**Kick-off: beach cleaning robot**

The university robotics club needs a six-legged walking robot for the beach cleaning class. It finds drinks cans on dry sand by itself, picks them up, carries them and drops them into a collection ring. We build 2 a year, by students, for about US$1,500 in parts each. There is no money for tooling.

What it must do:
- Pick up a lying 355 ml can, 66 mm across and 122 mm long. Empty cans weigh 15 g; with wet sand inside, allow 100 g.
- Carry at least four cans, up to 400 g together.
- Put them into the ring, which is 750 mm across with a rim 100 mm high, without touching the rim.
- Walk at 50 mm/s or more on loose, dry sand.
- Work for 15 minutes on one charge: two seven-minute runs. Our chargers take three-cell lithium packs, 11.1 V.

Limits:
- Parked for inspection, it fits a space 650 mm wide, 500 mm long and 500 mm high.
- One student carries it over the beach: 4 kg at most, without cans.
- Blown sand is everywhere. It must not reach the electronics.

Safety and service:
- A bystander must be able to stop all motion with a slap from above; allow 250 N. The computer should keep running after a stop, so that we don't lose its log.
- The pack is changed on the beach without tools.
- A broken leg is changed between runs with a screwdriver.

Processes and suppliers are open. Please come back with a layout, the torque budget for the legs, and an honest list of what has to be tested.

---

**What the ring and the sand ask of the legs**

The 100 mm rim sets how tall the robot must stand, and the mass sets what that costs in torque. The tail has to pass over the rim, yet the robot must also get up from its belly, because small servos have no brakes and it will sink whenever power is cut.

I first try two joints per leg, swing and lift, which would save six servos. A rigid leg that holds the hips at 156 mm with the foot 45 mm out from its lift axis is 154 mm long. With the belly on the sand that foot lies 150 mm out. At the mass limit plus cans, 4.4 kg, each of six feet takes 7.2 N, so rising asks 7.2 × 0.150 = 1.1 N m. The servo I can afford stalls at 1.8 N m, and I rate it at half, 0.9. So each leg gets a knee: 50 mm from swing to lift axis, a 76 mm thigh, and an ankle 100 mm below the knee and 25 mm outside it. At 156 mm this leg uses at most 155 mm of its 179 mm reach.

Walking is on alternating tripods, and the lone middle leg is the worst case. With each foot 95 mm beside its hip, the middle foot is 233 mm from the centreline and the corner feet 185 mm, so the middle one carries 185/418 = 44% of the weight. At the ends of a 60 mm stride it is 50 mm from the lift axis. I budget 2.9 kg for the robot, but 25 servos alone are 1.4 kg, so I check the legs at 3.5 kg plus 0.5 kg of cans: 39 N × 0.44 × 0.050 = 0.86 N m. That is under 0.9, but only just. The legs really allow about 4.2 kg all up.

With its feet spread as parked, a middle foot is 77 mm or more out and would ask over 1.3 N m. So the robot never walks in that stance. It sits down, lifts its pads 4 mm, draws them in and rises to a hip height of 106 mm.

**One servo, many brackets**

All 25 servos are the same bought bus servo with a disc on both faces. Every driven leg joint is a fork screwed to both discs, so the output shaft isn't bent. One type means one spare and one price, which the budget needs.

Moulded links would be quicker to assemble, but a single mould costs more than both robots. At two a year I cut flat parts by laser from 5052 aluminium, mostly 1.5 mm, and fold them; awkward shapes are printed. Folds therefore keep one inside radius, 1.5 mm, wherever they can. The fork under the hopper is too deep to fold in one piece, so one cheek is separate.

The body is two plates 26 mm apart, exactly a servo's thickness, with nine turned spacers. The hip servos sit in notches open to the outside. Four screws and two plugs free a whole leg.

Each foot is a sintered nylon post with a 14 mm ball in a 46 mm printed pad. The pad swivels 35° and lies flat while the shin leans. Sand will get into that socket, so it has flutes and side tunnels to shake it out.

**Picking up a can**

The arm has a shoulder, an elbow and two jaws that close sideways under the can. At walking height the shoulder is 225 mm above the sand. With the 130 mm upper arm 4° above level the elbow is at 234 mm, and forearm and hanging claw measure 233.5 mm, so the tips just meet the sand.

A single straight arm would be simpler. But the claw must lie about level to let a can fall, and a straight arm laid back that far would hold the can 325 mm behind the shoulder, past the hopper's rear rim at 310 mm. The elbow also folds the parked robot to a height of 432 mm.

Stretched level, a 1 N can at 325 mm asks 0.32 N m and the arm itself, some 0.42 kg centred at about 240 mm, another 1.0. One servo is rated at 0.9, so the shoulder has two side by side, 1.8 N m together. The elbow needs less, but I use the same pair there to drive both struts of the forearm equally.

Each jaw has four printed hooks on threaded rods. Hooks alone would only cage a can, which could slide out endwise. A stretched latex loop across each finger grips it: twelve strands at 0.4 N, wrapped 44° round the can, press with 12 × 2 × 0.4 × sin 22° = 3.6 N. With sandy rubber I expect 1.8 N of hold against 1 N of can.

**Emptying over the rim**

A hopper with a hinged rear door looks cheapest. But cans don't leave a level floor, and sloping the body 20° over hips 272 mm apart puts the front 93 mm higher than the rear. With the rear already at 156 mm the front would need 249 mm, far beyond the legs. So the whole hopper tips 140° backward about an axis behind the rear hips, until its rear wall hangs 75° steep.

Four 100 g cans act 135 mm from that axis: 3.9 N × 0.135 = 0.53 N m. The empty hopper adds about 0.26, so one servo does it at 0.79 N m. The arm must be raised first.

The hopper is 1 mm polypropylene, laser-cut with 2 mm slots so that sand falls through, and folded hot. Aluminium supports carry it. Two cans lie abreast on its floor and others on top. A 40 mm lip holds the lower ones.

**Power and sand**

I expect 6 A on average, 66 W. A 2.2 Ah pack holds 24.4 Wh; with 80% used that is 18 minutes. It slides into a printed tray under the nose, behind a strap. The tray and a tail skid of equal depth are also what the robot sits on.

A hub board feeds nine three-wire chains: one per leg, two for the arm, one for the hopper. Three stalled servos draw 4.5 A, within a 5 A fuse and socket. All 25 would draw 37.5 A, which the slow 30 A main fuse passes only briefly.

The stop button's closed contact holds the servo supply on, while the computer has its own. The button stands on a lug at the left, open to the sky while the hopper is down, with two ribs between the plates to lead a slap to the hips.

Hub and computer lie in a closed printed box through the deck. Leads leave between foam strips which the lid squeezes. Two 2 mm weep holes in the box's floor would let sand in, so nylon gauze with 0.05 mm openings, finer than sand, is stuck over them from inside. Outside, the leads run in loops beside the joints. A leg's loop is at least 180 mm long, and full stretch takes 167; the arm's leads have still to be checked over their travel.

**Building and mending it**

Servos are addressed and centred first. Legs are built on the bench. The lower plate gets its spacers, box, boards and fuse, and the deck its pedestal, camera and controls while nuts can still be reached. The body is closed, tray and skid go on, and the legs slide in. Leads are plugged from above, then seals and lid go on. Hopper drive, hopper, arm and pack follow. For service, the hopper tips away from the lid.

**Check against the brief**

- Mass, 4 kg: met on my 2.9 kg estimate, which counts the present unsealed servos, and still met at the 3.5 kg I use for the legs. To be weighed.
- Parked size: met, about 580 wide, 435 long and 432 mm high, with the test lead unplugged.
- Finding cans: the camera and two range sensors look ahead; the vision software is to be tested.
- Picking up a 100 g can: the arm has the torque; the grip is to be tested, above all with sandy cords.
- Four cans, 400 g: to be tested. The drive needs 0.79 N m with the cans amidships. If all four lie against the front lip, their lever is 160 mm and it needs 0.89, which leaves nothing under the rated 0.9; a second servo, or a stop that keeps cans off the lip, has to be considered before release. Whether the upper cans stay in while walking is also open.
- Ring: to be tested. At full height the tail skid is 13 mm above the rim's level on firm ground, and sinking pads eat into that. The tipped hopper hangs below that level, inside the ring, so the robot must also stop within a band of about 60 mm to keep off the rim. Nothing on it looks backward: a rear sensor, or another way to find that band, has to be worked out.
- 50 mm/s: one 60 mm step a second is enough; to be tested on loose sand.
- 15 minutes at 11.1 V: about 18 by estimate, to be tested.
- Stop: missed. It cuts every servo and leaves the computer on, but the body and a raised arm or hopper then sink under their own weight, and can crush a hand. Before release, a slap must therefore make every servo but the jaws' hold where it stands, through a controller on the hub that works without the computer, and cut the supply only if one still moves. That controller's circuit and program have to be worked out. If the supply itself fails, everything still sinks, so a label on the deck, beside the stop button, warns hands away. That hazard stays open until legs, arm and hopper get brakes or springs. For 250 N I estimate 133 MPa in the lug against a yield of 193; to be tested. But shared by two legs, the slap asks 125 × 0.050 = 6 N m of each lift servo, against 1.8 at stall. The hold must be designed to let them yield without stripping gears or trapping a hand.
- Pack without tools, leg with a screwdriver: met. The pack needs its plug pulled and its strap opened, a leg four screws and two plugs.
- Sand: the boards are boxed; the seals, and whether the weep holes drain through their gauze, are to be tested. The servos and range sensors, which hold electronics too, have no seals or boots, so there the target is missed. I plan for spare servos, but they don't cure it: before release, servos and range sensors must become dust-tight types, the servos no weaker than now. Price, size and mass of the new types have to be worked out, the mass against the 4.2 kg that the legs allow with cans. Camera, controls and the pack's protection board are outside the box too; I must ask their suppliers how they are sealed.
- US$1,500: not costed; to be priced before release. One servo type, laser-cut sheet, printing and no tooling serve it. But 25 dust-tight servos may break it: even with nothing else to buy, they could cost US$60 each at most.

Also open: joint limits exist only in software, so end stops, or limits stored in the servos, have to be worked out. The middle legs have little torque to spare, so with 0.5 kg of cans to carry, the robot itself may weigh 3.7 kg at most.

The changes named above aren't in the model yet: it still has the unsealed servos and range sensors, a stop that only cuts the servo supply, without the hold controller, and no rear sensor, brakes, springs or end stops.

design.py (build123d, millimetres) builds the pieces and their assembly, and ends with product, the parts list, where each made piece names the folder of its shop programs. Its other words: bodies: what moves as one, the first standing still; joins: how the copies of a body hold; joints: a tree, each at 0 in the pose drawn; flexible: thin and springy; cables: drawn only; order: each copy with the way it comes from, and how far; show: about six seconds of the product at work; yearly: how many are made in a year; spec: the ratings, loads, sizes and flows of such a product; drives: what moves each axis; tools: tool points with their payload; balances: it walks, flies, swims or balances. Part 1 of 3:

FILE: design.py
"""Six-legged beach cleaning robot: 18 leg axes, an arm with a clamshell claw, and a mesh hopper that tips backward.

The front is -y and the robot's left is +x. A joint's own frame has its axis along z.
"""

from collections import defaultdict
from math import acos, asin, atan2, ceil, cos, degrees, floor, hypot, radians, sin, tan

from build123d import *


# ---------------------------------------------------------------- sheet metal and holes
SHEET = 1.5
BEND_R = 1.5
BEND = SHEET + BEND_R  # outside radius of a fold
PERF_D, PERF_PITCH = 4.5, 8
M2_CLEAR, M3_CLEAR = 2.4, 3.4
TAP_PILOT, TAP_PILOT_STIFF, TAP_CLEAR = 1.7, 1.9, 2.5  # for 2.2 tapping screws, in nylon and in PETG
CLINCH_HOLE = 4.2
LEAD_IN = 0.5
TIE_W, TIE_T = 2.5, 1
TIE_SLOT = (3.2, 1.5)
LEAD_D, POWER_D, POWER_PITCH = 2.6, 4.3, 7.2  # a servo's three-core lead; the 4 mm2 leads of an XT60

# ---------------------------------------------------------------- bus servo: tail toward -x, a disc on both faces
SERVO_W, SERVO_T, SERVO_TAIL = 24, 26, 35.5
DISC_D, DISC_T, DISC_SPAN, DISC_CIRCLE = 22, 5.6, 33, 16
DISC_HOLES = [(DISC_CIRCLE / 2 * cos(radians(a)), DISC_CIRCLE / 2 * sin(radians(a))) for a in range(45, 360, 90)]
CASE_HOLES = [(-32, -8.5), (-32, 8.5)]
NOSE_HOLES = [(-10.5, -9.5), (-10.5, 9.5)]
TAIL_HOLES = [(y, z) for y in (-8, 8) for z in (-3.5, 3.5)]
THREAD_DEPTH = 6
BOSS_X, BOSS_L, BOSS_W, BOSS_H = -21.5, 15, 18, 2.5
SOCKET_X, SOCKET_DEPTH = -24, 5.5
PLUG_L, PLUG_W, PLUG_H = 8.6, 4.2, 8  # three pins at 2.5 pitch
PLUG_GRIP = 0.04
LAMP_X, LAMP_L, LAMP_W = -7, 14, 11
SEAM_Z, SEAM = 7.5, (0.5, 0.3)  # where gear cover and bottom cover meet the middle case; width and depth
DISC_SCREW = (5.6, 1.6)  # the recess for each disc's centre screw
FORK_PLAY, DISC_PLAY, BOSS_PLAY = 0.4, 0.4, 0.2
FORK = DISC_SPAN + FORK_PLAY
CHEEK_R = 11
SEAT_R = 13  # half the width of a plate that carries a servo

# ---------------------------------------------------------------- body
HIP_Z = 46
LOWER_T = 2
LOWER_TOP = HIP_Z - SERVO_T / 2
BELLY = LOWER_TOP - LOWER_T
DECK_UNDER = HIP_Z + SERVO_T / 2
DECK = DECK_UNDER + SHEET
HIPS = {-1: (90, -126), 0: (138, 0), 1: (90, 146)}  # front, middle and rear row
CORNER_HEADING = 30
NOSE_Y = -181
BODY_OUTLINE = [(66, NOSE_Y), HIPS[-1], (132, -48), HIPS[0], (132, 52), HIPS[1], (81, 162)]
LOWER_TAIL = [(46, 141), (33, 167), (14, 181)]  # carries the hopper's servo
WING_IN, WING_OUT, WING_ROOT, WING_ENDS = 22, (50, 64), 146, (167, 181)  # the deck ends in a left and a right wing
STOP_LUG = [(134, 33), (154, 74), (152, 96), (101, 122)]  # on the left of both plates, in place of their corner there
SIDE_WINDOWS = [[(33, -138), (44, -138), (49, -112), (61, -92), (101, -88), (112, -68), (105, -52), (116, -22), (92, -22), (92, -8), (62, -8), (62, -64), (33, -64)],
                [(62, 8), (92, 8), (92, 22), (116, 22), (105, 52), (112, 68), (94, 106), (62, 106)],
                [(27, -175), (62, -175), (68, -161), (27, -161)]]
STOP_WINDOW = [(90, 60), (132, 60), (142, 80), (134, 88), (108, 88), (108, 106), (90, 106)]
MIDDLE_WINDOWS = [(18, -102, 14, 46), (0, -30, 100, 48), (0, 55, 100, 98), (0, 131, 52, 30)]  # x, y, width, length
DECK_WINDOWS = [(-90, 52, 30, 56), (-90, -60, 28, 36), (90, -60, 28, 36), (0, 130, 84, 14)]  # round the board box
DECK_PATCH = (48, 72, -96, -72)  # on each side of the pedestal the perforation has its full pitch
SPACER_D, SPACER_THREAD, SPACER_CHAMFER = 6, 9, 0.3
SPACERS = [(s * x, y) for s in (1, -1) for x, y in ((48, -152), (118, -52), (118, 52), (27, 160))] + [(126, 95)]  # the last beside the stop button
LEAD_HOLE_D, CROSS_HOLE, GROMMET_WALL = 16, (16, 10), 1.5  # both grommets pass a servo's plug beside a lead
ARM_LEAD_HOLE, CAMERA_LEAD_HOLE = (-42, -75), (0, -104)
LEG_TIE = (-38, 30)  # where a leg's lead is tied under the deck: inward from the hip and beside it
# The controls stand on the left, between the middle and the rear leg, and the hopper rises away from them. The stop button is open to the sky
# while the hopper is down; as it tips, only the wall's front corner passes over, 125 and more above the button's head.
SWITCH_AT, SWITCH_CUT = (102, 36), (12.7, 19)
BUTTON_AT, PANEL_HOLE = (104, 74), 12.2
STOP_AT, STOP_HOLE = (138, 80), 16.2
LABEL_AT, LABEL_SIZE = (110, 94), (20, 18, 0.2)  # warns hands away, where the deck has no holes
RIBS = [(120, 16, 64), (86, 123, -27)]  # between the plates, they lead a slap of 250 N on the stop button to two hips: x, y, heading
RIB_L, RIB_TAB, RIB_TABS, RIB_PLAY, RIB_HOLE_D = 60, 8, (12, 48), 0.15, 14
KEYSTONE, KEYSTONE_NOSE, KEYSTONE_CUT = (14.5, 16, 21.5), 8, (14.7, 19.3)  # a keystone jack's face and depth, and its standard opening in 1.5 sheet
KEYSTONE_X, KEYSTONE_Z, KEYSTONE_TAB = -43, 45, (30, 24)  # the test lead's socket lies on its side, in a tab of the right wing
INLET_Y, INLET_TAB, INLET_RELIEF = -146, (36, 20), 2.5  # the pack's plug goes in from the front, at a tab of the lower plate
INLET_FLANGE, INLET_SCREW, INLET_DEPTH = (34, 15, 2.5), 12.5, 12  # XT60E panel socket
FUSE_AT, FUSE_SIZE, FUSE_LEADS, FUSE_TIE_X = (-6, -100), (36, 32, 14), 5, -14  # tied flat on the lower plate, 18 behind the inlet

# ---------------------------------------------------------------- legs
COXA, THIGH = 50, 76
HIP_BOLT = 7.5
SHIN_WEB, SHIN_WEB_LOW, SHIN_LOW, SPIKE = 25, -15, -72, 58
FOOT_TOP, FOOT_LOW, FOOT_T, FOOT_W = -56, -82, 7, 25
FOOT_SCREWS = [(14.5, -60), (14.5, -67.5)]
ANKLE, BALL_D, NECK_D, NECK_L, BALL_PLAY = 100, 14, 5, 14, 0.2
ANKLE_RANGE = 35
# The sole is closed. Sand that gets past the ball falls down four flutes, and is shaken out sideways through tunnels that end in the tread.
# From outside it runs only 6 into a tunnel, which is 16 long.
SOLE_T, FLUTE_W, FLUTE_DEPTH, SUMP_R, TUNNEL_H, FLUTES = 1, 3, 1.2, 3.7, 4, (36, 144, 216, 324)
FOOT_POCKET = (4.5, 20, 15)
PAD_D, PAD_H, ANKLE_Z = 46, 13.5, 9
CAP_D, CAP_SCREW, CAP_SCREW_SEAT, CAP_SLOT = 28, 10.8, 7, 5.5
# name: side, row (-1 front), swing toward the rear and lean of the shin as it stands
LEGS = {"left front": (1, -1, -19, 18), "left middle": (1, 0, 4, 4), "left rear": (1, 1, 3, -4),
        "right front": (-1, -1, -19, 14), "right middle": (-1, 0, -21, 8), "right rear": (-1, 1, 16, -12)}
SWING_RANGE, LIFT_RANGE, KNEE_RANGE = 35, (-45, 75), (20, 155)
SIT_LIFT, SIT_CLEAR = 8, 4  # the thighs' rise that sits it down and frees the pads; how high these are carried in
TRACK, SPREAD = 95, 25  # each foot then stands so far beside its hip, a corner foot so far ahead of it or behind
WALK_HIP_Z, TIP_HIP_Z = 106, 156  # the tray clears the sand by 63 in walking, and the 100 mm rim by 13 in unloading
STRIDE, STEP_HEIGHT = 60, 35

# ---------------------------------------------------------------- arm; angles from level forward, upward
SHOULDER_Y, SHOULDER_Z = -134, 165
PAIR = 20  # the two servos of shoulder and elbow, each from the middle
ARM_INSIDE = 2 * PAIR + DISC_SPAN
SHOULDER_SERVO_ANGLE = 62
PEDESTAL_FRONT, PEDESTAL_BACK, PEDESTAL_FOOT = -15, -43, 16  # ahead of the shoulder axis
PEDESTAL_KNEE = -42  # where its back edge starts to lean
PEDESTAL_BOLTS = [(-20.5, 8.5), (-37.5, 8.5)]  # ahead of the shoulder axis, in from the side
UPPER_ARM, UPPER_ARM_ANGLE, LINK_W = 130, 163, 24
CROSS_X = UPPER_ARM - SERVO_TAIL
CROSS_BOLTS = [(CROSS_X - 11.5, -6), (CROSS_X - 11.5, 6)]
FOREARM, FOREARM_ANGLE, ELBOW_WEB, STRUT_W, STRUT_T = 105, 53, 23, 17, 2
HEAD_TILT = -8
HEAD_BOLTS = (-10, -18)  # along the strut, from its top
HEAD_INSIDE = ARM_INSIDE + FORK_PLAY
CLAW_OFFSET, JAW_APART = 14, 13.5
FINGER_T, FINGER_PITCH, FINGER_EDGE = 6, 39, 0.6
FINGER_RODS = [(27, -33), (81, -44)]
FINGER_CORDS, CORD_HOLE = [(89, -4), (20, -15)], 2
# A loop of latex cord across each finger grips the can. It is knotted 100 round and fitted at 150: 50% stretched, each strand pulls 0.4 N.
# Twelve strands, each wrapped 44 degrees round a 66 can, press with 3.6 N, and hold 2.9 N endwise (1.8 if it is sandy) against its 1 N.
CORD_D, CORD_FREE = 0.8, 100
ROD_LENGTH = 133  # each finger is clamped between a lock nut and a plain nut
SHOULDER_RANGE, ELBOW_RANGE, JAW_RANGE = (-10, 168), (-112, 110), 50
ARM_UPRIGHT, ELBOW_OVER_HOPPER = -65, 195
PICK = (-159, 24)  # shoulder and elbow: at walking height the claw then hangs plumb, with all eight tips on the sand

# ---------------------------------------------------------------- hopper; the tailgate is its rear wall, and tips with it
SKIN = 1
MESH_PITCH, MESH_SLOT, MESH_RIB, MESH_EDGE = 4, (30, 2), 2, 4
FLOOR_Z = 71
FLOOR_HALF, FLOOR_FRONT, FLOOR_BACK = 58, -57, 116  # two cans lie abreast on the floor
WALL_LEAN, WALL_H = 21, 135
LIP_H = 40  # keeps cans from sliding out at the front
FLAP_FROM, FLAP_TO, FLAP_ANGLE, FLAP_R = (FLOOR_FRONT, 70), (152, WALL_H), 26, 6
FLAP_CORNER = (-80, 158)
FLOOR_SCREW_X, FLOOR_SCREWS_Y = 48, (-40, 10, 58, 100)  # the two rear ones go into the gate bracket
SUPPORT_TOP = [(58, 8), (70, 38), (FLOOR_FRONT + 2, 64)]
SUPPORT_BOLTS, SUPPORT_PERF_D, SUPPORT_PERF_LONG = [(-45, 52), (33, 36)], 6, 3
LINER_Y, LINER_L, LINER_H, LINER_T = 79, 62, 68, 1
LINER_BOLTS = [(-24, 60), (24, 60)]
REST_AT, REST_D, REST_H = (50, -51), 8, 5  # the hopper's front lies on two rubber feet
GATE_Y, GATE_Z = 164, LOWER_TOP + SERVO_TAIL  # the tipping axis, behind the rear hips
GATE_LEAN, GATE_RANGE = 25, 140  # tipped right over, the tailgate hangs 75 degrees steep, and no can stays on its rods
GATE_BACK = 43  # from the axis to the tailgate's rear face
GATE_BOLTS = [(-7, -5), (7, -5)]
GATE_CHEEK = (-12, 4)  # up the tailgate from the axis
GATE_FORK = [(55, 108), (55, 51), (41, 51), (41, 84), (30, 94)]  # the gate bracket's prongs under the supports
GATE_ROD_D = 6
GATE_RODS = {"long": (63, 140, 42), "middle": (37, 116, 46), "short": (11, 92, 34)}  # up the gate, length, outer ties from the middle
CORNER_TIES, CORNER_GRIP, CORNER_HOLE = (25, 50, 75), 4, 3.5  # up the side walls; from the corner

# ---------------------------------------------------------------- sensors, boards, battery
CAMERA_Y, CAMERA_Z, CAMERA_TILT = -176, 88, -9
CAMERA_W, FRAME_T = 22, 4
FRAME_SCREWS = [(4, 26.5), (38, 26.5)]
CAMERA_BOLTS = (-3, -16)  # ahead of the pivot
SONAR_X, SONAR_Z, SONAR_PITCH, SONAR_D, SONAR_SCREW = 51, 50, 19, 12, 19.5
SONAR_BOARD, SONAR_SOCKET = 1.2, (12, 5, 6)
HOLDER_W, HOLDER_T, HOLDER_BOLT_X, HOLDER_BOLT_Y = 46, 2.5, 8, 12
# Both boards lie in a closed box, which stands through the deck under the hopper.
BOX_SIZE, BOX_Y, BOX_CORNER, BOX_WALL, BOX_FLOOR = (124, 177), 25.5, 6, 1, 0.8
BOX_RIM, BOX_PLAY, LID_H = 3, 0.4, 4  # above the deck, so that nothing runs in
BOX_SCREWS = [(-55, -51), (55, -51), (-55, 42), (55, 95)]  # all clear of the computer's underside
WEEP_HOLES, WEEP_D = [(-44, -46), (44, 96)], 2
GAUZE_D, GAUZE_T = 8, 0.2  # over each weep hole, inside the box
LID_SCREWS, LID_LUG = [(x, y) for x in (-69, 69) for y in (-36, 88)], 9
BOARD_LIFT, BOARD_T, BOARD_BOSS = 6, 1.6, 5.5
# Three walls have a port that is open to the rim. The leads are laid on a foam bed in it; a foam seal slides down on them, and the lid squeezes both.
PORT_END, PORT_SILL, PORT_LIP = 7.5, 6.5, 4  # beyond the outer leads; the wall and the inner lip that remain, above the box's underside
SEAL_T, SEAL_GROOVE, SEAL_LAP = 5, 3.6, 3  # soft closed-cell foam; the groove that pinches its edges by 28%, and how deep they lie in it
SEAL_SQUEEZE, SEAL_BITE, SEAL_GRIP = 0.5, 1, 0.75  # each strip is cut so much into floor, lid and grooves, and past the leads' middle; its notches to so much of a lead
SEAL_DEPTH = BOX_WALL + SEAL_GROOVE / 2  # of the foam's middle, from the box's outside
# Each connector's socket, cavity and plug: width, thickness, length.
CONNECTORS = {"Bus": ((12.6, 4.4, 9.9), (9.4, 3.2, 7.5), (9.8, 4.4, 7)),  # Micro-Fit 3.0, 3 ways
              "Supply": ((15.6, 8.2, 18.9), (13.6, 6.4, 7.5), (15.6, 8.2, 16)),  # XT60
              "Sensor": ((9.9, 4.5, 6), (8.6, 3.2, 4.8), (9.8, 4.5, 2)),  # JST PH, 4 ways
              "Panel": ((11.9, 4.5, 6), (10.6, 3.2, 4.8), (11.8, 4.5, 2)),  # JST PH, 5 ways
              "Ribbon": ((28, 8.9, 9), (25.5, 6.3, 6.4), (25, 6, 4))}  # IDC, 2 x 8 ways at 2.54
HUB_Y, HUB_SIZE, HUB_CORNER, HUB_HOLE_D = 10, (84, 84), 3, 2.7
HUB_HOLES = [(x, y) for x in (-37.5, 37.5) for y in (-37.5, 37.5)]
BUS_EDGE, BUS_PITCH, BUS_ARM_X = 33.5, 14, 17
# Each socket's kind, the middle of its pins and the way that it opens. All lie under the lid.
HUB_SOCKETS = {**{leg: ("Bus", (side * BUS_EDGE, (row - 0.5) * BUS_PITCH), (side, 0, 0)) for leg, (side, row, *_) in LEGS.items()},
               "arm right": ("Bus", (-BUS_ARM_X, -BUS_EDGE), (0, -1, 0)), "arm left": ("Bus", (BUS_ARM_X, -BUS_EDGE), (0, -1, 0)),
               "hopper": ("Bus", (BUS_EDGE, 1.5 * BUS_PITCH), (1, 0, 0)), "supply": ("Supply", (0, -33), (0, -1, 0)),
               "right sensor": ("Sensor", (-1, 37.5), (0, 0, 1)), "left sensor": ("Sensor", (11, 37.5), (0, 0, 1)),
               "panel": ("Panel", (25, 37.5), (0, 0, 1)), "computer": ("Ribbon", (-22, 28.5), (0, 0, 1))}
MOUTHS = {"Bus": 8.9, "Supply": 16.9}  # of the sockets that lie on the board, ahead of their pins
BUS_PEG, BUS_PEG_D, SUPPLY_PIN_D = 4.32, 3, 2.7  # a Micro-Fit socket's peg, ahead of its pins; an XT60's pins
BUS_Z, SUPPLY_Z = (LOWER_TOP + BOARD_LIFT + BOARD_T + CONNECTORS[kind][0][1] / 2 for kind in ("Bus", "Supply"))
SEAL_Z = {"left": BUS_Z + 1, "right": BUS_Z, "front": SUPPLY_Z}  # where bed and seal meet; the network plug is drawn out over the left bed
# Where the leads pass each wall of the box: to the right as seen from outside, and their diameter.
LEAD_WAYS = {wall: {leg: (side * row * BUS_PITCH, LEAD_D) for leg, (side, row, *_) in LEGS.items() if leg.startswith(wall)} for wall in ("left", "right")}
LEAD_WAYS["left"].update({"hopper": (2 * BUS_PITCH, LEAD_D), "panel": (44, 3.5), "network": (62, 4)})
LEAD_WAYS["front"] = {"arm right": (-BUS_ARM_X, LEAD_D), "arm left": (BUS_ARM_X, LEAD_D), "plus": (-POWER_PITCH / 2, POWER_D), "minus": (POWER_PITCH / 2, POWER_D),
                      "right sensor": (-38, 2), "left sensor": (38, 2), "camera": (28, 3)}
COMPUTER_AT = (-14, 83)  # its ports face left
COMPUTER_HOLES = [(x, y) for x in (39, -19) for y in (-24.5, 24.5)]  # Raspberry Pi pattern, 58 x 49
COMPUTER_SIZE = (85, 56)
CARD, CARD_HOLDER, CARD_PROUD = (15, 11, 0.8), (11.5, 12, 1.4), 2.5  # a microSD card, under the middle of the edge opposite the ports
CARD_HATCH, CARD_HATCH_Z = (20, 10), 41  # it is drawn out through the right wall, behind a blind grommet
PORT_X, USB_PORTS, USB_LEVELS, NETWORK_PORT, NETWORK_LEVEL = -44.5, (-19, -1), (4, 12), 18, 7
PIN_HEADER, HEADER, HEADER_BASE, HEADER_KEY = (10, -24.5), (51, 5, 8.5), 2.5, (-14, 1.5)  # 2 x 20 pins at 2.54; one is cut off as a key
HEADER_PLUG = (55.5, 6.2, 10.5)  # an IDC plug, whose ribbon leaves sideways
USB_A, RJ45 = (12, 4.5, 9), (11.7, 6.6, 13)  # the standard sockets: width, thickness, depth
PLUG_BODY = 16  # how far their plugs stand out
BATTERY_SIZE, BATTERY_Y, BATTERY_LEADS = (34, 112, 23), -104, 14.6  # it slides out forward
BATTERY_FRONT = BATTERY_Y - BATTERY_SIZE[1] / 2
TRAY_W, TRAY_FRONT, TRAY_BACK, TRAY_WALL, TRAY_NOSE = 62, -171, -45, 2, 8
TRAY_MOUTH, TRAY_DRAIN_D = (56, 23, 4), 5  # room for the strap: width, depth, its floor
STRAP_W, STRAP_T, STRAP_POST_X, STRAP_POST_D = 10, 1.2, 23, 4
STRAP_POSTS = [(s * STRAP_POST_X, BATTERY_FRONT - STRAP_T - STRAP_POST_D / 2) for s in (1, -1)]
# A soft pad, squeezed by a quarter, presses the pack down with 4 N; the pack slides under its ramp, and comes out with 6 N on its ribbon.
FOAM, FOAM_RAMP, FOAM_Y, FOAM_GAP = (20, 50, 4), (12, 3), -95, 3
PULL_W, PULL_T, PULL_STUCK, PULL_TAIL = 20, 0.4, 70, 22  # the ribbon is stuck under the pack, and runs out under the strap
TRAY_H = BATTERY_SIZE[2] + FOAM_GAP + TRAY_WALL
TRAY_SCREWS = [(x, y) for x in (-24, 24) for y in (-133, -71)]
TRAY_SCREW_SINK = 1.6
SIT_HIP_Z = HIP_Z - BELLY + TRAY_H
# With the tray, a skid under the tail carries the body when it sits down or loses power; the centre of mass lies between them.
SKID_Y, SKID_SOLE, SKID_WALL, SKID_FLANGE = 122, (60, 28), 1.6, (14, 2.5)
SKID_SCREWS = [(s * (SKID_SOLE[0] + SKID_FLANGE[0]) / 2, SKID_Y) for s in (1, -1)]

LOW = (Align.CENTER, Align.CENTER, Align.MIN)
HIGH = (Align.CENTER, Align.CENTER, Align.MAX)
FLIP = Rot(X=180)
SIDEWAYS = Plane((0, 0, 0), x_dir=(0, -1, 0), z_dir=(-1, 0, 0)).location  # x forward, y up


# ================================================================ shared features
def polar(length, angle):
    return length * cos(radians(angle)), length * sin(radians(angle))


def holes(spots, d):
    """Round holes in the open sketch."""
    with Locations(*spots):
        Circle(d / 2, mode=Mode.SUBTRACT)


def disc_holes():
    """The pattern that screws a cheek to a servo's disc."""
    holes(DISC_HOLES, M2_CLEAR)
    holes([(0, 0)], 6)


def servo_seat(screws=CASE_HOLES):
    """What a plate on a servo's face leaves free: disc, boss and screws."""
    with BuildSketch() as seat:
        Circle(DISC_D / 2 + DISC_PLAY)
        with Locations((BOSS_X, 0)):
            RectangleRounded(BOSS_L + 2 * BOSS_PLAY, BOSS_W + 2 * BOSS_PLAY, 1)
        with Locations(*screws):
            Circle(M2_CLEAR / 2)
    return seat.sketch


def grid(x0, x1, y0, y1, pitch=PERF_PITCH):
    return [(x0 + i * pitch, y0 + j * pitch) for j in range(int((y1 - y0) // pitch) + 1) for i in range(int((x1 - x0) // pitch) + 1)]


def perforate(sketch, spots, keep_off=(), room=6.5, web=2, d=PERF_D, long=0):
    """The kit's perforation, round or so much longer in x, wherever it leaves a web to all edges and room round the fasteners."""
    def free(*p):
        return all(hypot(p[0] - x, p[1] - y) >= room for x, y in keep_off) and face.is_inside(p) and edges.distance_to((*p, 0)) >= d / 2 + web

    face = sketch.sketch_local.face()
    edges = Compound(face.edges())
    with Locations(*[(x, y) for x, y in spots if all(free(end, y) for end in {x - long / 2, x + long / 2})]):
        if long:
            SlotCenterToCenter(long, d, mode=Mode.SUBTRACT)
        else:
            Circle(d / 2, mode=Mode.SUBTRACT)


def mesh(corners, keep_off=(), room=4):
    """Rows of slots in the open sketch, inside a convex outline and clear of the fasteners."""
    def span(y):
        cuts = [x0 + (x1 - x0) * (y - y0) / (y1 - y0) for (x0, y0), (x1, y1) in zip(corners, corners[1:] + corners[:1]) if y0 != y1 and min(y0, y1) <= y <= max(y0, y1)]
        return min(cuts), max(cuts)

    (length, width), pitch, slots = MESH_SLOT, MESH_SLOT[0] + MESH_RIB, defaultdict(list)
    low, high = (limit(y for _, y in corners) for limit in (min, max))
    for y in range(ceil((low + MESH_EDGE) / MESH_PITCH) * MESH_PITCH, int(high - MESH_EDGE) + 1, MESH_PITCH):
        left, right = zip(span(y - MESH_EDGE), span(y + MESH_EDGE))
        for column in range(int(max(left) // pitch), int(min(right) // pitch) + 1):
            x0 = ceil(max(column * pitch + MESH_RIB / 2, max(left) + MESH_EDGE))
            x1 = floor(min(column * pitch + MESH_RIB / 2 + length, min(right) - MESH_EDGE))
            if x1 - x0 >= 2 * width and not any(x0 - room < u < x1 + room and abs(y - v) < room for u, v in keep_off):
                slots[x1 - x0].append(((x0 + x1) / 2, y))
    for size, spots in slots.items():
        with Locations(*spots):
            Rectangle(size, width, mode=Mode.SUBTRACT)


def fold(plane, start, end, angle, t=SHEET, r=BEND_R):
    """A bend along the edge from start to end of a sheet that lies on the plane, to the left of that edge.
    A positive angle folds toward the plane's z. Gives the bend, and the plane of the flange beyond it."""
    a, b = plane.from_local_coords(start), plane.from_local_coords(end)
    axis = Axis(a + plane.z_dir * (t + r if angle > 0 else -r), a - b)
    section = Face(Wire.make_polygon([a, b, b + plane.z_dir * t, a + plane.z_dir * t]))
    turn = Location(axis.position) * Location((0, 0, 0), axis.direction, angle) * Location(-axis.position)
    return Solid.revolve(section, abs(angle), axis if angle > 0 else -axis), Plane(turn * plane.location)


def fork_bend(web, inside, y0, y1):
    """The bend between a fork's +z cheek and its web, whose outer face is at x = web."""
    return fold(Plane.XY.offset(inside / 2), (web - BEND, y0), (web - BEND, y1), -90)[0]


# ================================================================ body
def hip_mount(leg):
    """Where the hip servo of a leg lies: x outward, z up."""
    side, row = LEGS[leg][:2]
    x, y = HIPS[row]
    return Pos(side * x, y, 0) * Rot(Z=90 - side * (90 - row * CORNER_HEADING))


def hip_notch():
    """A servo's seat that is open outward: a whole leg slides out once four screws are undone."""
    with BuildSketch() as notch:
        add(servo_seat())
        Rectangle(-BOSS_X, BOSS_W + 2 * BOSS_PLAY, align=(Align.MAX, Align.CENTER))
        Polygon((-8, -7), (12, -27), (12, 27), (-8, 7), align=None)  # flared mouth
    return notch.sketch


def loop_side(leg):
    """The side of the hip, along its y, on which the leg's lead loops: ahead, but behind on the left rear leg, to keep off the stop button."""
    return 1 if leg == "left rear" else -LEGS[leg][0]


def leg_tie(leg):
    """Where a leg's lead is tied: x along the lead, which comes round the hip servo from inside."""
    side, row = LEGS[leg][:2]
    return hip_mount(leg) * Pos(LEG_TIE[0], loop_side(leg) * LEG_TIE[1]) * Rot(Z=side * row * CORNER_HEADING)


RIB_PLACES = [Pos(x, y) * Rot(Z=heading) for x, y, heading in RIBS]


def body_plate(left_tail, right_tail):
    """What both body plates share: outline, six servo seats, the spacers' holes and the ribs' slots."""
    with BuildSketch() as plate:
        Polygon(*BODY_OUTLINE[:4], *STOP_LUG, *BODY_OUTLINE[5:], *left_tail, *[(-x, y) for x, y in reversed(BODY_OUTLINE + right_tail)], align=None)
        fillet(plate.vertices(), 4)
        with Locations(*map(hip_mount, LEGS)):
            add(hip_notch(), mode=Mode.SUBTRACT)
        holes(SPACERS, M3_CLEAR)
        with Locations(*[rib * Pos(x, 0) for rib in RIB_PLACES for x in RIB_TABS]):
            Rectangle(RIB_TAB + RIB_PLAY, LOWER_T, mode=Mode.SUBTRACT)
    return plate.sketch


def box_outline(margin=0, mode=Mode.ADD):
    """The board box's outside, in the open sketch."""
    with Locations((0, BOX_Y)):
        RectangleRounded(BOX_SIZE[0] + 2 * margin, BOX_SIZE[1] + 2 * margin, BOX_CORNER + margin, mode=mode)


HUB_SCREWS = [(x, HUB_Y + y) for x, y in HUB_HOLES]
COMPUTER_SCREWS = [(COMPUTER_AT[0] - x, COMPUTER_AT[1] - y) for x, y in COMPUTER_HOLES]
GATE_SERVO_SCREWS = [(z, GATE_Y + y) for y, z in TAIL_HOLES]
FLOOR_SCREWS = [(s * FLOOR_SCREW_X, y) for s in (1, -1) for y in FLOOR_SCREWS_Y]
PEDESTAL_INSIDE = PAIR + SERVO_T / 2
PEDESTAL_SCREWS = [(s * (PEDESTAL_INSIDE - inward), SHOULDER_Y - ahead) for s in (1, -1) for ahead, inward in PEDESTAL_BOLTS]
CAMERA_SCREWS = [(0, CAMERA_Y - ahead) for ahead in CAMERA_BOLTS]
HOLDER_SCREWS = [(s * SONAR_X + x, NOSE_Y + HOLDER_BOLT_Y) for s in (1, -1) for x in (-HOLDER_BOLT_X, HOLDER_BOLT_X)]
BOX_WALLS = {name: Plane((x, y, 0), x_dir=(-out[1], out[0], 0), z_dir=(*out, 0)) for name, x, y, out in (  # y is the height, z points out
    ("left", BOX_SIZE[0] / 2, HUB_Y - BUS_PITCH / 2, (1, 0)), ("right", -BOX_SIZE[0] / 2, HUB_Y - BUS_PITCH / 2, (-1, 0)),
    ("front", 0, BOX_Y - BOX_SIZE[1] / 2, (0, -1)))}
CARD_WALL = BOX_WALLS["right"].shift_origin((-BOX_SIZE[0] / 2, COMPUTER_AT[1], 0))


def make_lower_plate():
    root, half = INLET_Y + 2 * LOWER_T, INLET_TAB[0] / 2
    bend, tab = fold(Plane.XY, (-half, root), (half, root), 90, LOWER_T, LOWER_T)
    with BuildSketch() as windows:  # they let sand fall out and save weight
        for corners in SIDE_WINDOWS:
            Polygon(*corners, align=None)
        mirror(about=Plane.YZ)
        Polygon(*STOP_WINDOW, align=None)
        for x, y, width, length in MIDDLE_WINDOWS:
            with Locations((x, y)):
                Rectangle(width, length)
        fillet(windows.vertices(), 4)
    with BuildPart() as plate:
        with BuildSketch():
            add(body_plate(LOWER_TAIL, LOWER_TAIL))
            holes(BOX_SCREWS, TAP_CLEAR)
            holes(GATE_SERVO_SCREWS, M2_CLEAR)
            holes(TRAY_SCREWS + SKID_SCREWS, CLINCH_HOLE)
            add(windows.sketch, mode=Mode.SUBTRACT)
            with Locations(*[(FUSE_TIE_X, FUSE_AT[1] + s * (FUSE_SIZE[1] + LOWER_T) / 2) for s in (1, -1)]):
                Rectangle(TIE_SLOT[0], LOWER_T, mode=Mode.SUBTRACT)
            with Locations((0, root)):  # the inlet's tab comes out of the nose, and leaves room for the pack's leads and two fingers
                Rectangle(INLET_TAB[0] + 2 * INLET_RELIEF, root - NOSE_Y, align=(Align.CENTER, Align.MAX), mode=Mode.SUBTRACT)
                with GridLocations(INLET_TAB[0] + INLET_RELIEF, 0, 2, 1):
                    SlotOverall(2 * INLET_RELIEF, INLET_RELIEF, rotation=90, mode=Mode.SUBTRACT)
        extrude(amount=LOWER_T)
        add(bend)
        with BuildSketch(tab) as face:
            with Locations((0, root)):
                Rectangle(*INLET_TAB, align=(Align.CENTER, Align.MAX))
            fillet(face.vertices().group_by(Axis.Y)[0], 3)
            middle = root - (HIP_Z - LOWER_TOP - LOWER_T)
            with Locations((0, middle)):
                Rectangle(*[v + 0.4 for v in CONNECTORS["Supply"][0][:2]], mode=Mode.SUBTRACT)
            holes([(s * INLET_SCREW, middle) for s in (1, -1)], M3_CLEAR)
        extrude(amount=LOWER_T)
    return plate.part


def make_upper_plate():
    fasteners = PEDESTAL_SCREWS + CAMERA_SCREWS + HOLDER_SCREWS
    wings = [[(out, WING_ROOT + 6), (out, end), (WING_IN, end), (WING_IN, WING_ROOT)] for out, end in zip(WING_OUT, WING_ENDS)]
    (x0, x1, y0, y1), (lug_x, lug_y) = DECK_PATCH, RIBS[0][:2]
    spots = {*grid(-144, 144, -168, 136, 2 * PERF_PITCH), *grid(x0, x1, y0, y1), *grid(-x1, -x0, y0, y1)}
    root, half = WING_ENDS[1], KEYSTONE_TAB[0] / 2
    bend, tab = fold(Plane.XY, (KEYSTONE_X + half, root), (KEYSTONE_X - half, root), -90)
    with BuildPart() as plate:
        with BuildSketch() as deck:
            add(body_plate(*wings))
            holes(fasteners, M3_CLEAR)
            holes(LID_SCREWS, CLINCH_HOLE)
            holes([ARM_LEAD_HOLE, CAMERA_LEAD_HOLE], LEAD_HOLE_D)
            holes([BUTTON_AT], PANEL_HOLE)
            holes([STOP_AT], STOP_HOLE)
            with Locations(SWITCH_AT):
                Rectangle(*SWITCH_CUT, mode=Mode.SUBTRACT)
            box_outline(BOX_PLAY, Mode.SUBTRACT)
            for x, y, width, length in DECK_WINDOWS:
                with Locations((x, y)):
                    RectangleRounded(width, length, 6, mode=Mode.SUBTRACT)
            with Locations(*map(leg_tie, LEGS)):
                with GridLocations(0, LEAD_D + TIE_SLOT[1], 1, 2):
                    Rectangle(*TIE_SLOT, mode=Mode.SUBTRACT)
            perforate(deck, [(x, y) for x, y in sorted(spots) if x < lug_x - 2 * PERF_PITCH or y < lug_y], fasteners + SPACERS + LID_SCREWS, 7.5, web=4)
        extrude(amount=SHEET)
        add(bend)
        with BuildSketch(tab) as face:
            with Locations((KEYSTONE_X, root)):
                Rectangle(*KEYSTONE_TAB, align=(Align.CENTER, Align.MIN))
            fillet(face.vertices().group_by(Axis.Y)[-1], 2)
            with Locations((KEYSTONE_X, root + DECK_UNDER - BEND_R - KEYSTONE_Z)):
                Rectangle(*KEYSTONE_CUT, rotation=90, mode=Mode.SUBTRACT)
        extrude(amount=SHEET)
    return plate.part


def make_stop_rib():
    """Stands between the body plates, with two tabs in each; x along it, y = 0 halfway up."""
    with BuildPart() as rib:
        with BuildSketch():
            Rectangle(RIB_L, SERVO_T, align=(Align.MIN, Align.CENTER))
            with Locations(*[(x, 0) for x in RIB_TABS]):
                Rectangle(RIB_TAB, SERVO_T + 2 * SHEET)
            holes([(x, 0) for x in (*RIB_TABS, RIB_L / 2)], RIB_HOLE_D)
        extrude(amount=SHEET)
    return rib.part


def port_span(wall):
    """The middle and the width of a wall's port."""
    left, right = (limit(x for x, _ in LEAD_WAYS[wall].values()) for limit in (min, max))
    return (left + right) / 2, right - left + 2 * PORT_END


def make_board_box():
    """Keeps sand and dregs off both boards; z = 0 is its underside."""
    height, depth, inward = DECK + BOX_RIM - LOWER_TOP, 2 * SEAL_DEPTH, (Align.CENTER, Align.MIN, Align.MAX)
    with BuildPart() as box:
        with BuildSketch():
            box_outline()
        extrude(amount=height)
        with BuildSketch(Plane.XY.offset(BOX_FLOOR)):
            box_outline(-BOX_WALL)
        extrude(amount=height, mode=Mode.SUBTRACT)
        for name, wall in BOX_WALLS.items():
            middle, width = port_span(name)
            with Locations(wall.location * Pos(middle, 0)):
                Box(width + 2 * (SEAL_LAP + BOX_WALL), height, depth, align=inward)
                with Locations((0, BOX_FLOOR, -BOX_WALL)):  # the foam's groove
                    Box(width + 2 * SEAL_LAP, height, SEAL_GROOVE, align=inward, mode=Mode.SUBTRACT)
                with Locations((0, PORT_SILL, 0), (0, PORT_LIP, -BOX_WALL)):
                    Box(width, height, depth, align=inward, mode=Mode.SUBTRACT)
        with BuildSketch(CARD_WALL):
            with Locations((0, CARD_HATCH_Z - LOWER_TOP)):
                SlotOverall(*CARD_HATCH)
        extrude(amount=-BOX_WALL, mode=Mode.SUBTRACT)
        with Locations(*HUB_SCREWS, *COMPUTER_SCREWS):
            Cylinder(BOARD_BOSS / 2, BOARD_LIFT, align=LOW)
            with Locations((0, 0, BOARD_LIFT)):
                Hole(TAP_PILOT_STIFF / 2, BOARD_LIFT - 0.6)
        with Locations(*BOX_SCREWS):
            Cylinder(BOARD_BOSS / 2, BOARD_LIFT - 1, align=LOW)
            Hole(TAP_PILOT_STIFF / 2)
        with Locations(*WEEP_HOLES):
            Hole(WEEP_D / 2)
    return box.part


def make_box_lid():
    """Its skirt stands on the deck, outside the box's rim. Over each port, a rib and the skirt keep the seal upright."""
    with BuildPart() as lid:
        with BuildSketch():
            box_outline(BOX_PLAY + BOX_WALL)
            with Locations(*[(x - LID_LUG / 2 * (1 if x > 0 else -1), y) for x, y in LID_SCREWS]):
                SlotCenterToCenter(LID_LUG, LID_LUG)
            holes(LID_SCREWS, M3_CLEAR)
        extrude(amount=LID_H)
        with BuildSketch():
            box_outline(BOX_PLAY)
        extrude(amount=LID_H - BOX_FLOOR, mode=Mode.SUBTRACT)
        for name, wall in BOX_WALLS.items():
            middle, width = port_span(name)
            with Locations(wall.location * Pos(middle, 0, -2 * SEAL_DEPTH - BOX_PLAY)):
                Box(width, LID_H, BOX_WALL, align=(Align.CENTER, Align.MIN, Align.MAX))
    return lid.part


def foam_strip(wall, far):
    """A bed or a seal, as cut. Its notched edge meets the other's at y = 0, and it reaches to the level far."""
    (middle, width), reach = port_span(wall), far - SEAL_Z[wall]
    sign = 1 if reach > 0 else -1
    with BuildPart() as strip:
        with BuildSketch():
            with Locations((middle, (reach + sign * (SEAL_SQUEEZE - SEAL_BITE)) / 2)):
                Rectangle(width + 2 * (SEAL_LAP + SEAL_SQUEEZE), abs(reach) + SEAL_SQUEEZE + SEAL_BITE)
            for x, d in LEAD_WAYS[wall].values():
                with Locations((x, -sign * SEAL_BITE)):
                    SlotCenterToCenter(2 * SEAL_BITE, SEAL_GRIP * d, rotation=90, mode=Mode.SUBTRACT)
        extrude(amount=SEAL_T)
    return strip.part


BED_FOOT, SEAL_HEAD = LOWER_TOP + BOX_FLOOR, DECK + LID_H - BOX_FLOOR


def make_left_bed():
    return foam_strip("left", BED_FOOT)


def make_right_bed():
    return foam_strip("right", BED_FOOT)


def make_front_bed():
    return foam_strip("front", BED_FOOT)


def make_left_seal():
    return foam_strip("left", SEAL_HEAD)


def make_right_seal():
    return foam_strip("right", SEAL_HEAD)


def make_front_seal():
    return foam_strip("front", SEAL_HEAD)


def make_body_spacer():
    with BuildPart() as spacer:
        Cylinder(SPACER_D / 2, SERVO_T, align=LOW)
        chamfer(spacer.edges().filter_by(GeomType.CIRCLE), SPACER_CHAMFER)
        Hole(1.25)
        with Locations(Plane.XY.offset(SERVO_T), Plane.XY.reverse()):
            Hole(1.5, SPACER_THREAD)  # M3
    return spacer.part


def make_battery_tray():
    """A skid under the belly, open at the front for the pack; z = 0 is its sole."""
    length, middle, end = TRAY_BACK - TRAY_FRONT, (TRAY_BACK + TRAY_FRONT) / 2, BATTERY_FRONT + BATTERY_SIZE[1]
    (x, front), (_, back) = TRAY_SCREWS[-2:]
    with BuildPart() as tray:
        with BuildSketch():
            with Locations((0, middle)):
                RectangleRounded(TRAY_W, length, 6)
        extrude(amount=TRAY_H)
        chamfer(tray.edges().group_by(Axis.Z)[0], 3)
        with BuildSketch(Plane.YZ):  # sloped nose
            Polygon((TRAY_FRONT, 0), (TRAY_FRONT + TRAY_NOSE, 0), (TRAY_FRONT, TRAY_NOSE), align=None)
        extrude(amount=TRAY_W, both=True, mode=Mode.SUBTRACT)
        with Locations((0, end, TRAY_WALL)):  # the pack's channel
            Box(BATTERY_SIZE[0] + 1, length, TRAY_H, align=(Align.CENTER, Align.MAX, Align.MIN), mode=Mode.SUBTRACT)
        with Locations((0, BATTERY_FRONT + PULL_STUCK + 4, TRAY_WALL - PULL_T - 0.2)):  # a groove for its ribbon
            Box(PULL_W + 2, length, TRAY_H, align=(Align.CENTER, Align.MAX, Align.MIN), mode=Mode.SUBTRACT)
        with BuildSketch(Plane.XY.offset(TRAY_MOUTH[2])):  # the mouth leaves two posts for the strap
            with Locations((0, TRAY_FRONT)):
                RectangleRounded(TRAY_MOUTH[0], 2 * TRAY_MOUTH[1], 3)
            holes(STRAP_POSTS, STRAP_POST_D)
        extrude(amount=TRAY_H, mode=Mode.SUBTRACT)
        with BuildSketch(Plane.XY.offset(TRAY_WALL + 1)):
            for y0, y1 in ((front + 5, back - 5), (back + 5, end)):
                with Locations(*[(s * x, (y0 + y1) / 2) for s in (1, -1)]):
                    RectangleRounded(10, y1 - y0, 3)
        extrude(amount=TRAY_H, mode=Mode.SUBTRACT)
        with Locations((10, end - 6), (-10, end - 6)):  # drains
            Hole(TRAY_DRAIN_D / 2)
        with Locations(*TRAY_SCREWS):
            Cylinder(3.4, TRAY_SCREW_SINK, align=LOW, mode=Mode.SUBTRACT)
        with Locations(*[Pos(x, y, TRAY_SCREW_SINK) * FLIP for x, y in TRAY_SCREWS]):
            CounterSinkHole(M3_CLEAR / 2, 3.4, counter_sink_angle=90)
    return tray.part


def make_tail_skid():
    """A runner as deep as the tray, open fore and aft so that sand passes through; z = 0 is its sole."""
    (width, length), (flange, thickness) = SKID_SOLE, SKID_FLANGE
    half, inner = width / 2, width / 2 - SKID_WALL
    with BuildPart() as skid:
        with BuildSketch(Plane.XZ) as section:
            Polygon((0, 0), (half, 0), (half, TRAY_H - thickness), (half + flange, TRAY_H - thickness), (half + flange, TRAY_H),
                    (inner, TRAY_H), (inner, SKID_WALL), (0, SKID_WALL), align=None)
            for corner_at, r in (((half, 0), 3 + SKID_WALL), ((inner, SKID_WALL), 3), ((half, TRAY_H - thickness), 2)):
                fillet(section.vertices().sort_by_distance((*corner_at, 0))[0], r)
            mirror(about=Plane.YZ)
        extrude(amount=length / 2, both=True)
        with Locations(*[(x, 0) for x, _ in SKID_SCREWS]):
            Hole(M3_CLEAR / 2)
    return skid.part


def make_hub_board():
    with BuildPart() as board:
        with BuildSketch():
            RectangleRounded(*HUB_SIZE, HUB_CORNER)
            holes(HUB_HOLES, HUB_HOLE_D)
            holes([Vector(at) + Vector(out) * BUS_PEG for kind, at, out in HUB_SOCKETS.values() if kind == "Bus"], BUS_PEG_D)
            holes([Vector(HUB_SOCKETS["supply"][1]) + Vector(s * POWER_PITCH / 2, 0) for s in (1, -1)], SUPPLY_PIN_D)
        extrude(amount=BOARD_T)
    return board.part


# ================================================================ legs
def make_hip_bracket():
    """A fork over a servo's two discs; two of them, web to web and crossed, are a hip."""
    web = COXA / 2
    with BuildPart() as bracket:
        with BuildSketch(Plane.XY.offset(FORK / 2)):
            Circle(CHEEK_R)
            Rectangle(web - BEND, 2 * CHEEK_R, align=(Align.MIN, Align.CENTER))
            disc_holes()
            holes([(14.5, 0)], PERF_D)
        extrude(amount=SHEET)
        add(fork_bend(web, FORK, -CHEEK_R, CHEEK_R))
        mirror(about=Plane.XY)
        with BuildSketch(Plane.YZ.offset(web - SHEET)):
            Rectangle(2 * CHEEK_R, FORK - 2 * BEND_R)
            holes(grid(-HIP_BOLT, HIP_BOLT, -HIP_BOLT, HIP_BOLT, 2 * HIP_BOLT), M2_CLEAR)
            holes([(0, 0)], 6)
        extrude(amount=SHEET)
    return bracket.part


def make_thigh_plate():
    """Carries the lift and knee servos tail to tail."""
    with BuildPart() as plate:
        with BuildSketch():
            SlotCenterToCenter(THIGH, 2 * SEAT_R)
            with PolarLocations(THIGH / 2, 2):
                add(servo_seat(), mode=Mode.SUBTRACT)
        extrude(amount=SHEET)
    return plate.part


def make_shin():
    """The knee's fork: two tapered sides, joined by a short web that ends in a spike."""
    root, edge = SHIN_WEB - BEND, SHIN_WEB - BEND - SHEET
    with BuildPart() as shin:
        with BuildSketch(Plane.XY.offset(FORK / 2)) as side:
            Polygon((0, CHEEK_R), (0, 0), (-3, -10), (7, SHIN_LOW), (edge, SHIN_LOW), (edge, SHIN_WEB_LOW), (root, SHIN_WEB_LOW), (root, CHEEK_R), align=None)
            fillet(side.vertices().group_by(Axis.Y)[0], 2)
            Circle(CHEEK_R)
            disc_holes()
            holes([(14.5, 4), (14.5, -4), (14.5, -12), (5, -20), (13.5, -20)], PERF_D)
            holes([(11.5 + k, -28 - k * PERF_PITCH) for k in range(4)], PERF_D)
            holes(FOOT_SCREWS, TAP_CLEAR)
        extrude(amount=SHEET)
        add(fork_bend(SHIN_WEB, FORK, SHIN_WEB_LOW, CHEEK_R))
        mirror(about=Plane.XY)
        half = FORK / 2 - BEND_R
        with BuildSketch(Plane.YZ.offset(SHIN_WEB - SHEET)) as web:
            Polygon((SHIN_WEB_LOW, -half), (CHEEK_R, -half), (CHEEK_R, SHEET - half), (SPIKE, -1.5), (SPIKE, 1.5),
                    (CHEEK_R, half - SHEET), (CHEEK_R, half), (SHIN_WEB_LOW, half), align=None)
            fillet(web.vertices().group_by(Axis.X)[-1], 1.2)
            holes(grid(-9, 15, -4, 4) + [(23, 0), (31, 0), (39, 0)], PERF_D)
        extrude(amount=SHEET)
    return shin.part


def make_foot():
    """A block between the shin's sides, with a stem that ends in the ankle ball."""
    with BuildPart() as foot:
        with BuildSketch(Plane.XZ.offset(-FOOT_TOP)) as section:
            with Locations((SHIN_WEB, 0)):
                Rectangle(FOOT_T, FOOT_W)
            fillet(section.vertices().group_by(Axis.X)[-1], 1.5)
        extrude(amount=FOOT_TOP - FOOT_LOW)
        with BuildSketch(Plane.XZ.offset(-FOOT_TOP)):  # a lug to each side of the shin
            back, half, inner = SHIN_WEB - FOOT_T / 2, DISC_SPAN / 2, DISC_SPAN / 2 - 6
            Polygon((10, inner), (17, inner), (back, FOOT_POCKET[2] / 2), (SHIN_WEB, FOOT_POCKET[2] / 2), (SHIN_WEB, FOOT_W / 2), (back - 1, half), (10, half), align=None)
            mirror(about=Plane.XZ)
        extrude(amount=FOOT_TOP - SHIN_LOW)
        chamfer(foot.edges().group_by(Axis.Y)[-1].filter_by(Axis.X).filter_by(lambda e: abs(e.center().Z) > DISC_SPAN / 2 - 0.1), LEAD_IN)
        with BuildSketch():
            with Locations((SHIN_WEB, -ANKLE)):
                Circle(BALL_D / 2)
                Polygon((0, 0), (NECK_D / 2, 0), (NECK_D / 2, NECK_L), (FOOT_T / 2 - 0.1, NECK_L + 1), (FOOT_T / 2 - 0.1, ANKLE + FOOT_LOW), (0, ANKLE + FOOT_LOW), align=None)
            split(bisect_by=Plane.YZ.offset(SHIN_WEB))
        revolve(axis=Axis((SHIN_WEB, 0, 0), (0, 1, 0)))
        with Locations(*FOOT_SCREWS):
            Cylinder(TAP_PILOT / 2, DISC_SPAN, mode=Mode.SUBTRACT)
        with Locations((SHIN_WEB - FOOT_T / 2, FOOT_TOP)):
            Box(*FOOT_POCKET, align=(Align.MIN, Align.MAX, Align.CENTER), mode=Mode.SUBTRACT)
    return foot.part

def make_pad():
    """A ribbed sand shoe with the lower half of the ankle's socket."""
    r, socket_r = PAD_D / 2, BALL_D / 2 + BALL_PLAY
    with BuildPart() as pad:
        with BuildSketch(Plane.XZ) as section:
            Polygon((0, 0), (r, 0), (r, 4), (r - 3.5, PAD_H), (0, PAD_H), align=None)
            fillet(section.vertices().group_by(Axis.Y)[-1].sort_by(Axis.X)[-1], 4)
            chamfer(section.vertices().group_by(Axis.Y)[0].sort_by(Axis.X)[-1], 1)
        revolve(axis=Axis.Z)
        with PolarLocations(r, 20):  # tread
            Box(3, 1.6, PAD_H, align=LOW, mode=Mode.SUBTRACT)
        with Locations((0, 0, ANKLE_Z)):
            Cylinder(CAP_D / 2 + 0.2, PAD_H, align=LOW, mode=Mode.SUBTRACT)
            Sphere(socket_r, mode=Mode.SUBTRACT)
        chamfer(pad.faces().sort_by(Axis.Z)[-1].inner_wires()[0].edges(), LEAD_IN)
        with Locations((socket_r, 0, ANKLE_Z)):  # a tongue fills the cap's slot
            Box(CAP_D / 2 + 1 - socket_r, CAP_SLOT - 0.4, PAD_H - ANKLE_Z, align=(Align.MIN, Align.CENTER, Align.MIN))
        with Locations((0, 0, SOLE_T)):
            Cylinder(SUMP_R, ANKLE_Z, align=LOW, mode=Mode.SUBTRACT)
        for angle in FLUTES:
            with BuildSketch(Plane.XZ.rotated((0, 0, angle))):
                Polygon((0, SOLE_T), (r, SOLE_T), (r, SOLE_T + TUNNEL_H), (socket_r + FLUTE_DEPTH, SOLE_T + TUNNEL_H), (socket_r + FLUTE_DEPTH, ANKLE_Z), (0, ANKLE_Z), align=None)
            extrude(amount=FLUTE_W / 2, both=True, mode=Mode.SUBTRACT)
        with Locations(Plane.XY.reverse()):
            with Locations((0, CAP_SCREW), (0, -CAP_SCREW)):
                CounterBoreHole(TAP_CLEAR / 2, 2.4, CAP_SCREW_SEAT)
    return pad.part


def make_pad_cap():
    """The upper half of the ankle's socket; its slot passes the neck. The ball stands proud of it, so that sand runs off."""
    height, socket_r = PAD_H - ANKLE_Z, BALL_D / 2 + BALL_PLAY
    throat = socket_r * sin(radians(ANKLE_RANGE + 1) + asin(NECK_D / 2 / socket_r))  # 1 mm of lip holds the ball
    with BuildPart() as cap:
        with BuildSketch():
            Circle(CAP_D / 2)
            Rectangle(CAP_D, CAP_SLOT, align=(Align.MIN, Align.CENTER), mode=Mode.SUBTRACT)
            holes([(0, CAP_SCREW), (0, -CAP_SCREW)], TAP_PILOT_STIFF)
        extrude(amount=height)
        Sphere(socket_r, mode=Mode.SUBTRACT)
        Cone(throat - 2.7, throat + 0.35, height, align=LOW, mode=Mode.SUBTRACT)
    return cap.part


# ================================================================ arm
def make_pedestal_right():
    """One side of the pedestal, about the shoulder axis: x forward, y up, its foot toward -z."""
    sole = DECK - SHOULDER_Z
    seat = Rot(Z=SHOULDER_SERVO_ANGLE)
    front, tail = [(seat * Pos(x, -SEAT_R)).position for x in (0, -SERVO_TAIL - 1)]
    back = polar(SEAT_R, degrees(atan2(PEDESTAL_KNEE, PEDESTAL_BACK) - acos(SEAT_R / hypot(PEDESTAL_KNEE, PEDESTAL_BACK))))  # tangent
    with BuildPart() as pedestal:
        with BuildSketch() as side:
            Polygon((PEDESTAL_BACK, sole + BEND), (PEDESTAL_FRONT, sole + BEND), (PEDESTAL_FRONT, -48), tail, front, back,
                    (PEDESTAL_BACK, PEDESTAL_KNEE), align=None)
            Circle(SEAT_R)
            with Locations(seat):
                add(servo_seat(CASE_HOLES + NOSE_HOLES), mode=Mode.SUBTRACT)
            perforate(side, grid(PEDESTAL_BACK + 6, PEDESTAL_FRONT, sole + 14, -30))
        extrude(amount=SHEET)
        add(fold(Plane.XY, (PEDESTAL_BACK, sole + BEND), (PEDESTAL_FRONT, sole + BEND), -90)[0])
        with BuildSketch(Plane.XZ.offset(-sole - SHEET)) as foot:
            Polygon((PEDESTAL_BACK, -PEDESTAL_FOOT), (PEDESTAL_FRONT, -PEDESTAL_FOOT), (PEDESTAL_FRONT, -BEND_R), (PEDESTAL_BACK, -BEND_R), align=None)
            fillet(foot.vertices().group_by(Axis.Y)[0], 3)
            holes([(x, -inward) for x, inward in PEDESTAL_BOLTS], M3_CLEAR)
        extrude(amount=SHEET)
    return pedestal.part


def make_pedestal_left():
    with BuildPart() as pedestal:
        add(make_pedestal_right())
        mirror(about=Plane.XY, mode=Mode.REPLACE)
    return pedestal.part


def make_arm_link():
    with BuildPart() as link:
        with BuildSketch() as side:
            Rectangle(CROSS_X, LINK_W, align=(Align.MIN, Align.CENTER))
            fillet(side.vertices().group_by(Axis.X)[-1], 2)
            Circle(LINK_W / 2)
            disc_holes()
            holes(CROSS_BOLTS, M3_CLEAR)
            holes(grid(17, 73, -7, 7, 7), PERF_D)
        extrude(amount=SHEET)
    return link.part


def make_cross_bracket():
    """Closes the upper arm, and carries the elbow servos by their tails."""
    inside = ARM_INSIDE - 2 * SHEET
    with BuildPart() as bracket:
        with BuildSketch(Plane.XY.offset(inside / 2)) as flange:
            with Locations((CROSS_X - BEND, 0)):
                Rectangle(14, LINK_W, align=(Align.MAX, Align.CENTER))
            fillet(flange.vertices().group_by(Axis.X)[0], 2)
            holes(CROSS_BOLTS, M3_CLEAR)
        extrude(amount=SHEET)
        add(fork_bend(CROSS_X, inside, -LINK_W / 2, LINK_W / 2))
        mirror(about=Plane.XY)
        with BuildSketch(Plane.YZ.offset(CROSS_X - SHEET)):
            Rectangle(LINK_W, inside - 2 * BEND_R)
            holes([(y, z + s * PAIR) for s in (1, -1) for y, z in TAIL_HOLES], M2_CLEAR)
            SlotOverall(*CROSS_HOLE, mode=Mode.SUBTRACT)
        extrude(amount=SHEET)
    return bracket.part


def make_elbow_fork():
    with BuildPart() as fork:
        with BuildSketch(Plane.XY.offset(HEAD_INSIDE / 2)):
            Circle(CHEEK_R)
            Rectangle(ELBOW_WEB - BEND, 2 * CHEEK_R, align=(Align.MIN, Align.CENTER))
            disc_holes()
        extrude(amount=SHEET)
        add(fork_bend(ELBOW_WEB, HEAD_INSIDE, -CHEEK_R, CHEEK_R))
        mirror(about=Plane.XY)
        with BuildSketch(Plane.YZ.offset(ELBOW_WEB - SHEET)):
            Rectangle(2 * CHEEK_R, HEAD_INSIDE - 2 * BEND_R)
            holes([(0, -PAIR), (0, PAIR), *grid(-4, 4, -4, 4)], M3_CLEAR)
            with Locations((0, -PAIR), (0, PAIR)):
                with PolarLocations(7, 8):
                    Circle(M2_CLEAR / 2, mode=Mode.SUBTRACT)
        extrude(amount=SHEET)
    return fork.part


def make_strut():
    with BuildPart() as strut:
        with BuildSketch() as side:
            Polygon((0, -CHEEK_R), (ELBOW_WEB - BEND, -CHEEK_R), (ELBOW_WEB + 6, -STRUT_W / 2), (FOREARM - 2, -STRUT_W / 2),
                    (FOREARM - 2, STRUT_W / 2), (ELBOW_WEB + 6, STRUT_W / 2), (ELBOW_WEB - BEND, CHEEK_R), (0, CHEEK_R), align=None)
            fillet(side.vertices().group_by(Axis.X)[-1], 2)
            Circle(CHEEK_R)
            disc_holes()
            holes([(FOREARM + x, 0) for x in HEAD_BOLTS], M3_CLEAR)
            holes(grid(23, 79, -4, 4), PERF_D)
        extrude(amount=STRUT_T)
    return strut.part


def make_head_plate():
    """Lies across the struts' tops, and carries the jaw servos by their tails."""
    y0, y1 = -9, CLAW_OFFSET + 11
    with BuildPart() as head:
        with BuildSketch(Plane.XY.offset(HEAD_INSIDE / 2)) as flange:
            Polygon((-BEND, y0), (-BEND, y1), (-9, y1), (-14, 7), (-24, 5), (-24, y0), align=None)
            fillet(flange.vertices().filter_by(lambda v: v.X < -BEND - 1), 2)
            holes([polar(x, -HEAD_TILT) for x in HEAD_BOLTS], M3_CLEAR)
        extrude(amount=SHEET)
        add(fork_bend(0, HEAD_INSIDE, y0, y1))
        mirror(about=Plane.XY)
        with BuildSketch(Plane.YZ.offset(-SHEET)):
            with Locations((y0, 0)):
                Rectangle(y1 - y0, HEAD_INSIDE - 2 * BEND_R, align=(Align.MIN, Align.CENTER))
            holes([(CLAW_OFFSET + z, y + s * JAW_APART) for s in (1, -1) for y, z in TAIL_HOLES], M2_CLEAR)
            holes(grid(-3, -3, -24, 24), PERF_D)
        extrude(amount=SHEET)
    return head.part


def finger_hook():
    """A finger about its jaw's axis: x along the claw, y toward the other jaw."""
    with BuildSketch() as hook:
        with BuildLine():
            Polyline((87, -30), (87, 7), (92, 7), (94, -46))
            Spline((94, -46), (80, -56), (60, -59), (37, -51), (20, -36), (9, -14))
            Polyline((9, -14), (-9, 3), (-7, 6), (17, -3))
            Spline((17, -3), (29, -23), (45, -37), (66, -42), (80, -38), (87, -30))
        make_face()
        fillet([hook.vertices().sort_by_distance((*p, 0))[0] for p in ((87, 7), (92, 7), (94, -46), (17, -3))], 2)
        fillet(hook.vertices().sort_by(Axis.X)[:2], 1.5)
    return hook.sketch


def finger(hub):
    with BuildPart() as body:
        with BuildSketch():
            add(finger_hook())
            if hub:
                Circle(SERVO_W / 2)
        extrude(amount=FINGER_T)
        chamfer(body.faces().filter_by(Axis.Z).edges(), FINGER_EDGE)
        for spots, d in [(FINGER_RODS, M3_CLEAR), (FINGER_CORDS, CORD_HOLE)] + [(DISC_HOLES, M2_CLEAR)] * hub:
            with Locations(*spots):
                Hole(d / 2)
    return body.part


def make_outer_finger():
    return finger(hub=False)


def make_inner_finger():
    """The same hook with a hub for the servo's disc."""
    return finger(hub=True)


# ================================================================ hopper
def wall_fold():
    """The hopper's left wall: its bend, and its outer face with x along the floor and y up the wall."""
    bend, beyond = fold(Plane.XY, (FLOOR_HALF, FLOOR_FRONT), (FLOOR_HALF, FLOOR_BACK), 90 - WALL_LEAN, SKIN)
    return bend, Plane(beyond.from_local_coords((FLOOR_HALF, 0)), x_dir=(0, 1, 0), z_dir=-beyond.z_dir)


WALL = wall_fold()[1]  # z points out of the hopper
GATE = Pos(0, GATE_Y, GATE_Z - FLOOR_Z) * SIDEWAYS * Rot(Z=GATE_LEAN)  # about the tipping axis: x toward the tailgate, y up along it
PANEL = Plane(GATE * Plane((GATE_BACK, 0, 0), x_dir=(0, 0, -1), z_dir=(1, 0, 0)).location)  # the tailgate's rear face
CORNER_ANGLE = 90 + degrees(asin(sin(radians(WALL_LEAN)) * sin(radians(GATE_LEAN))))  # between wall and tailgate
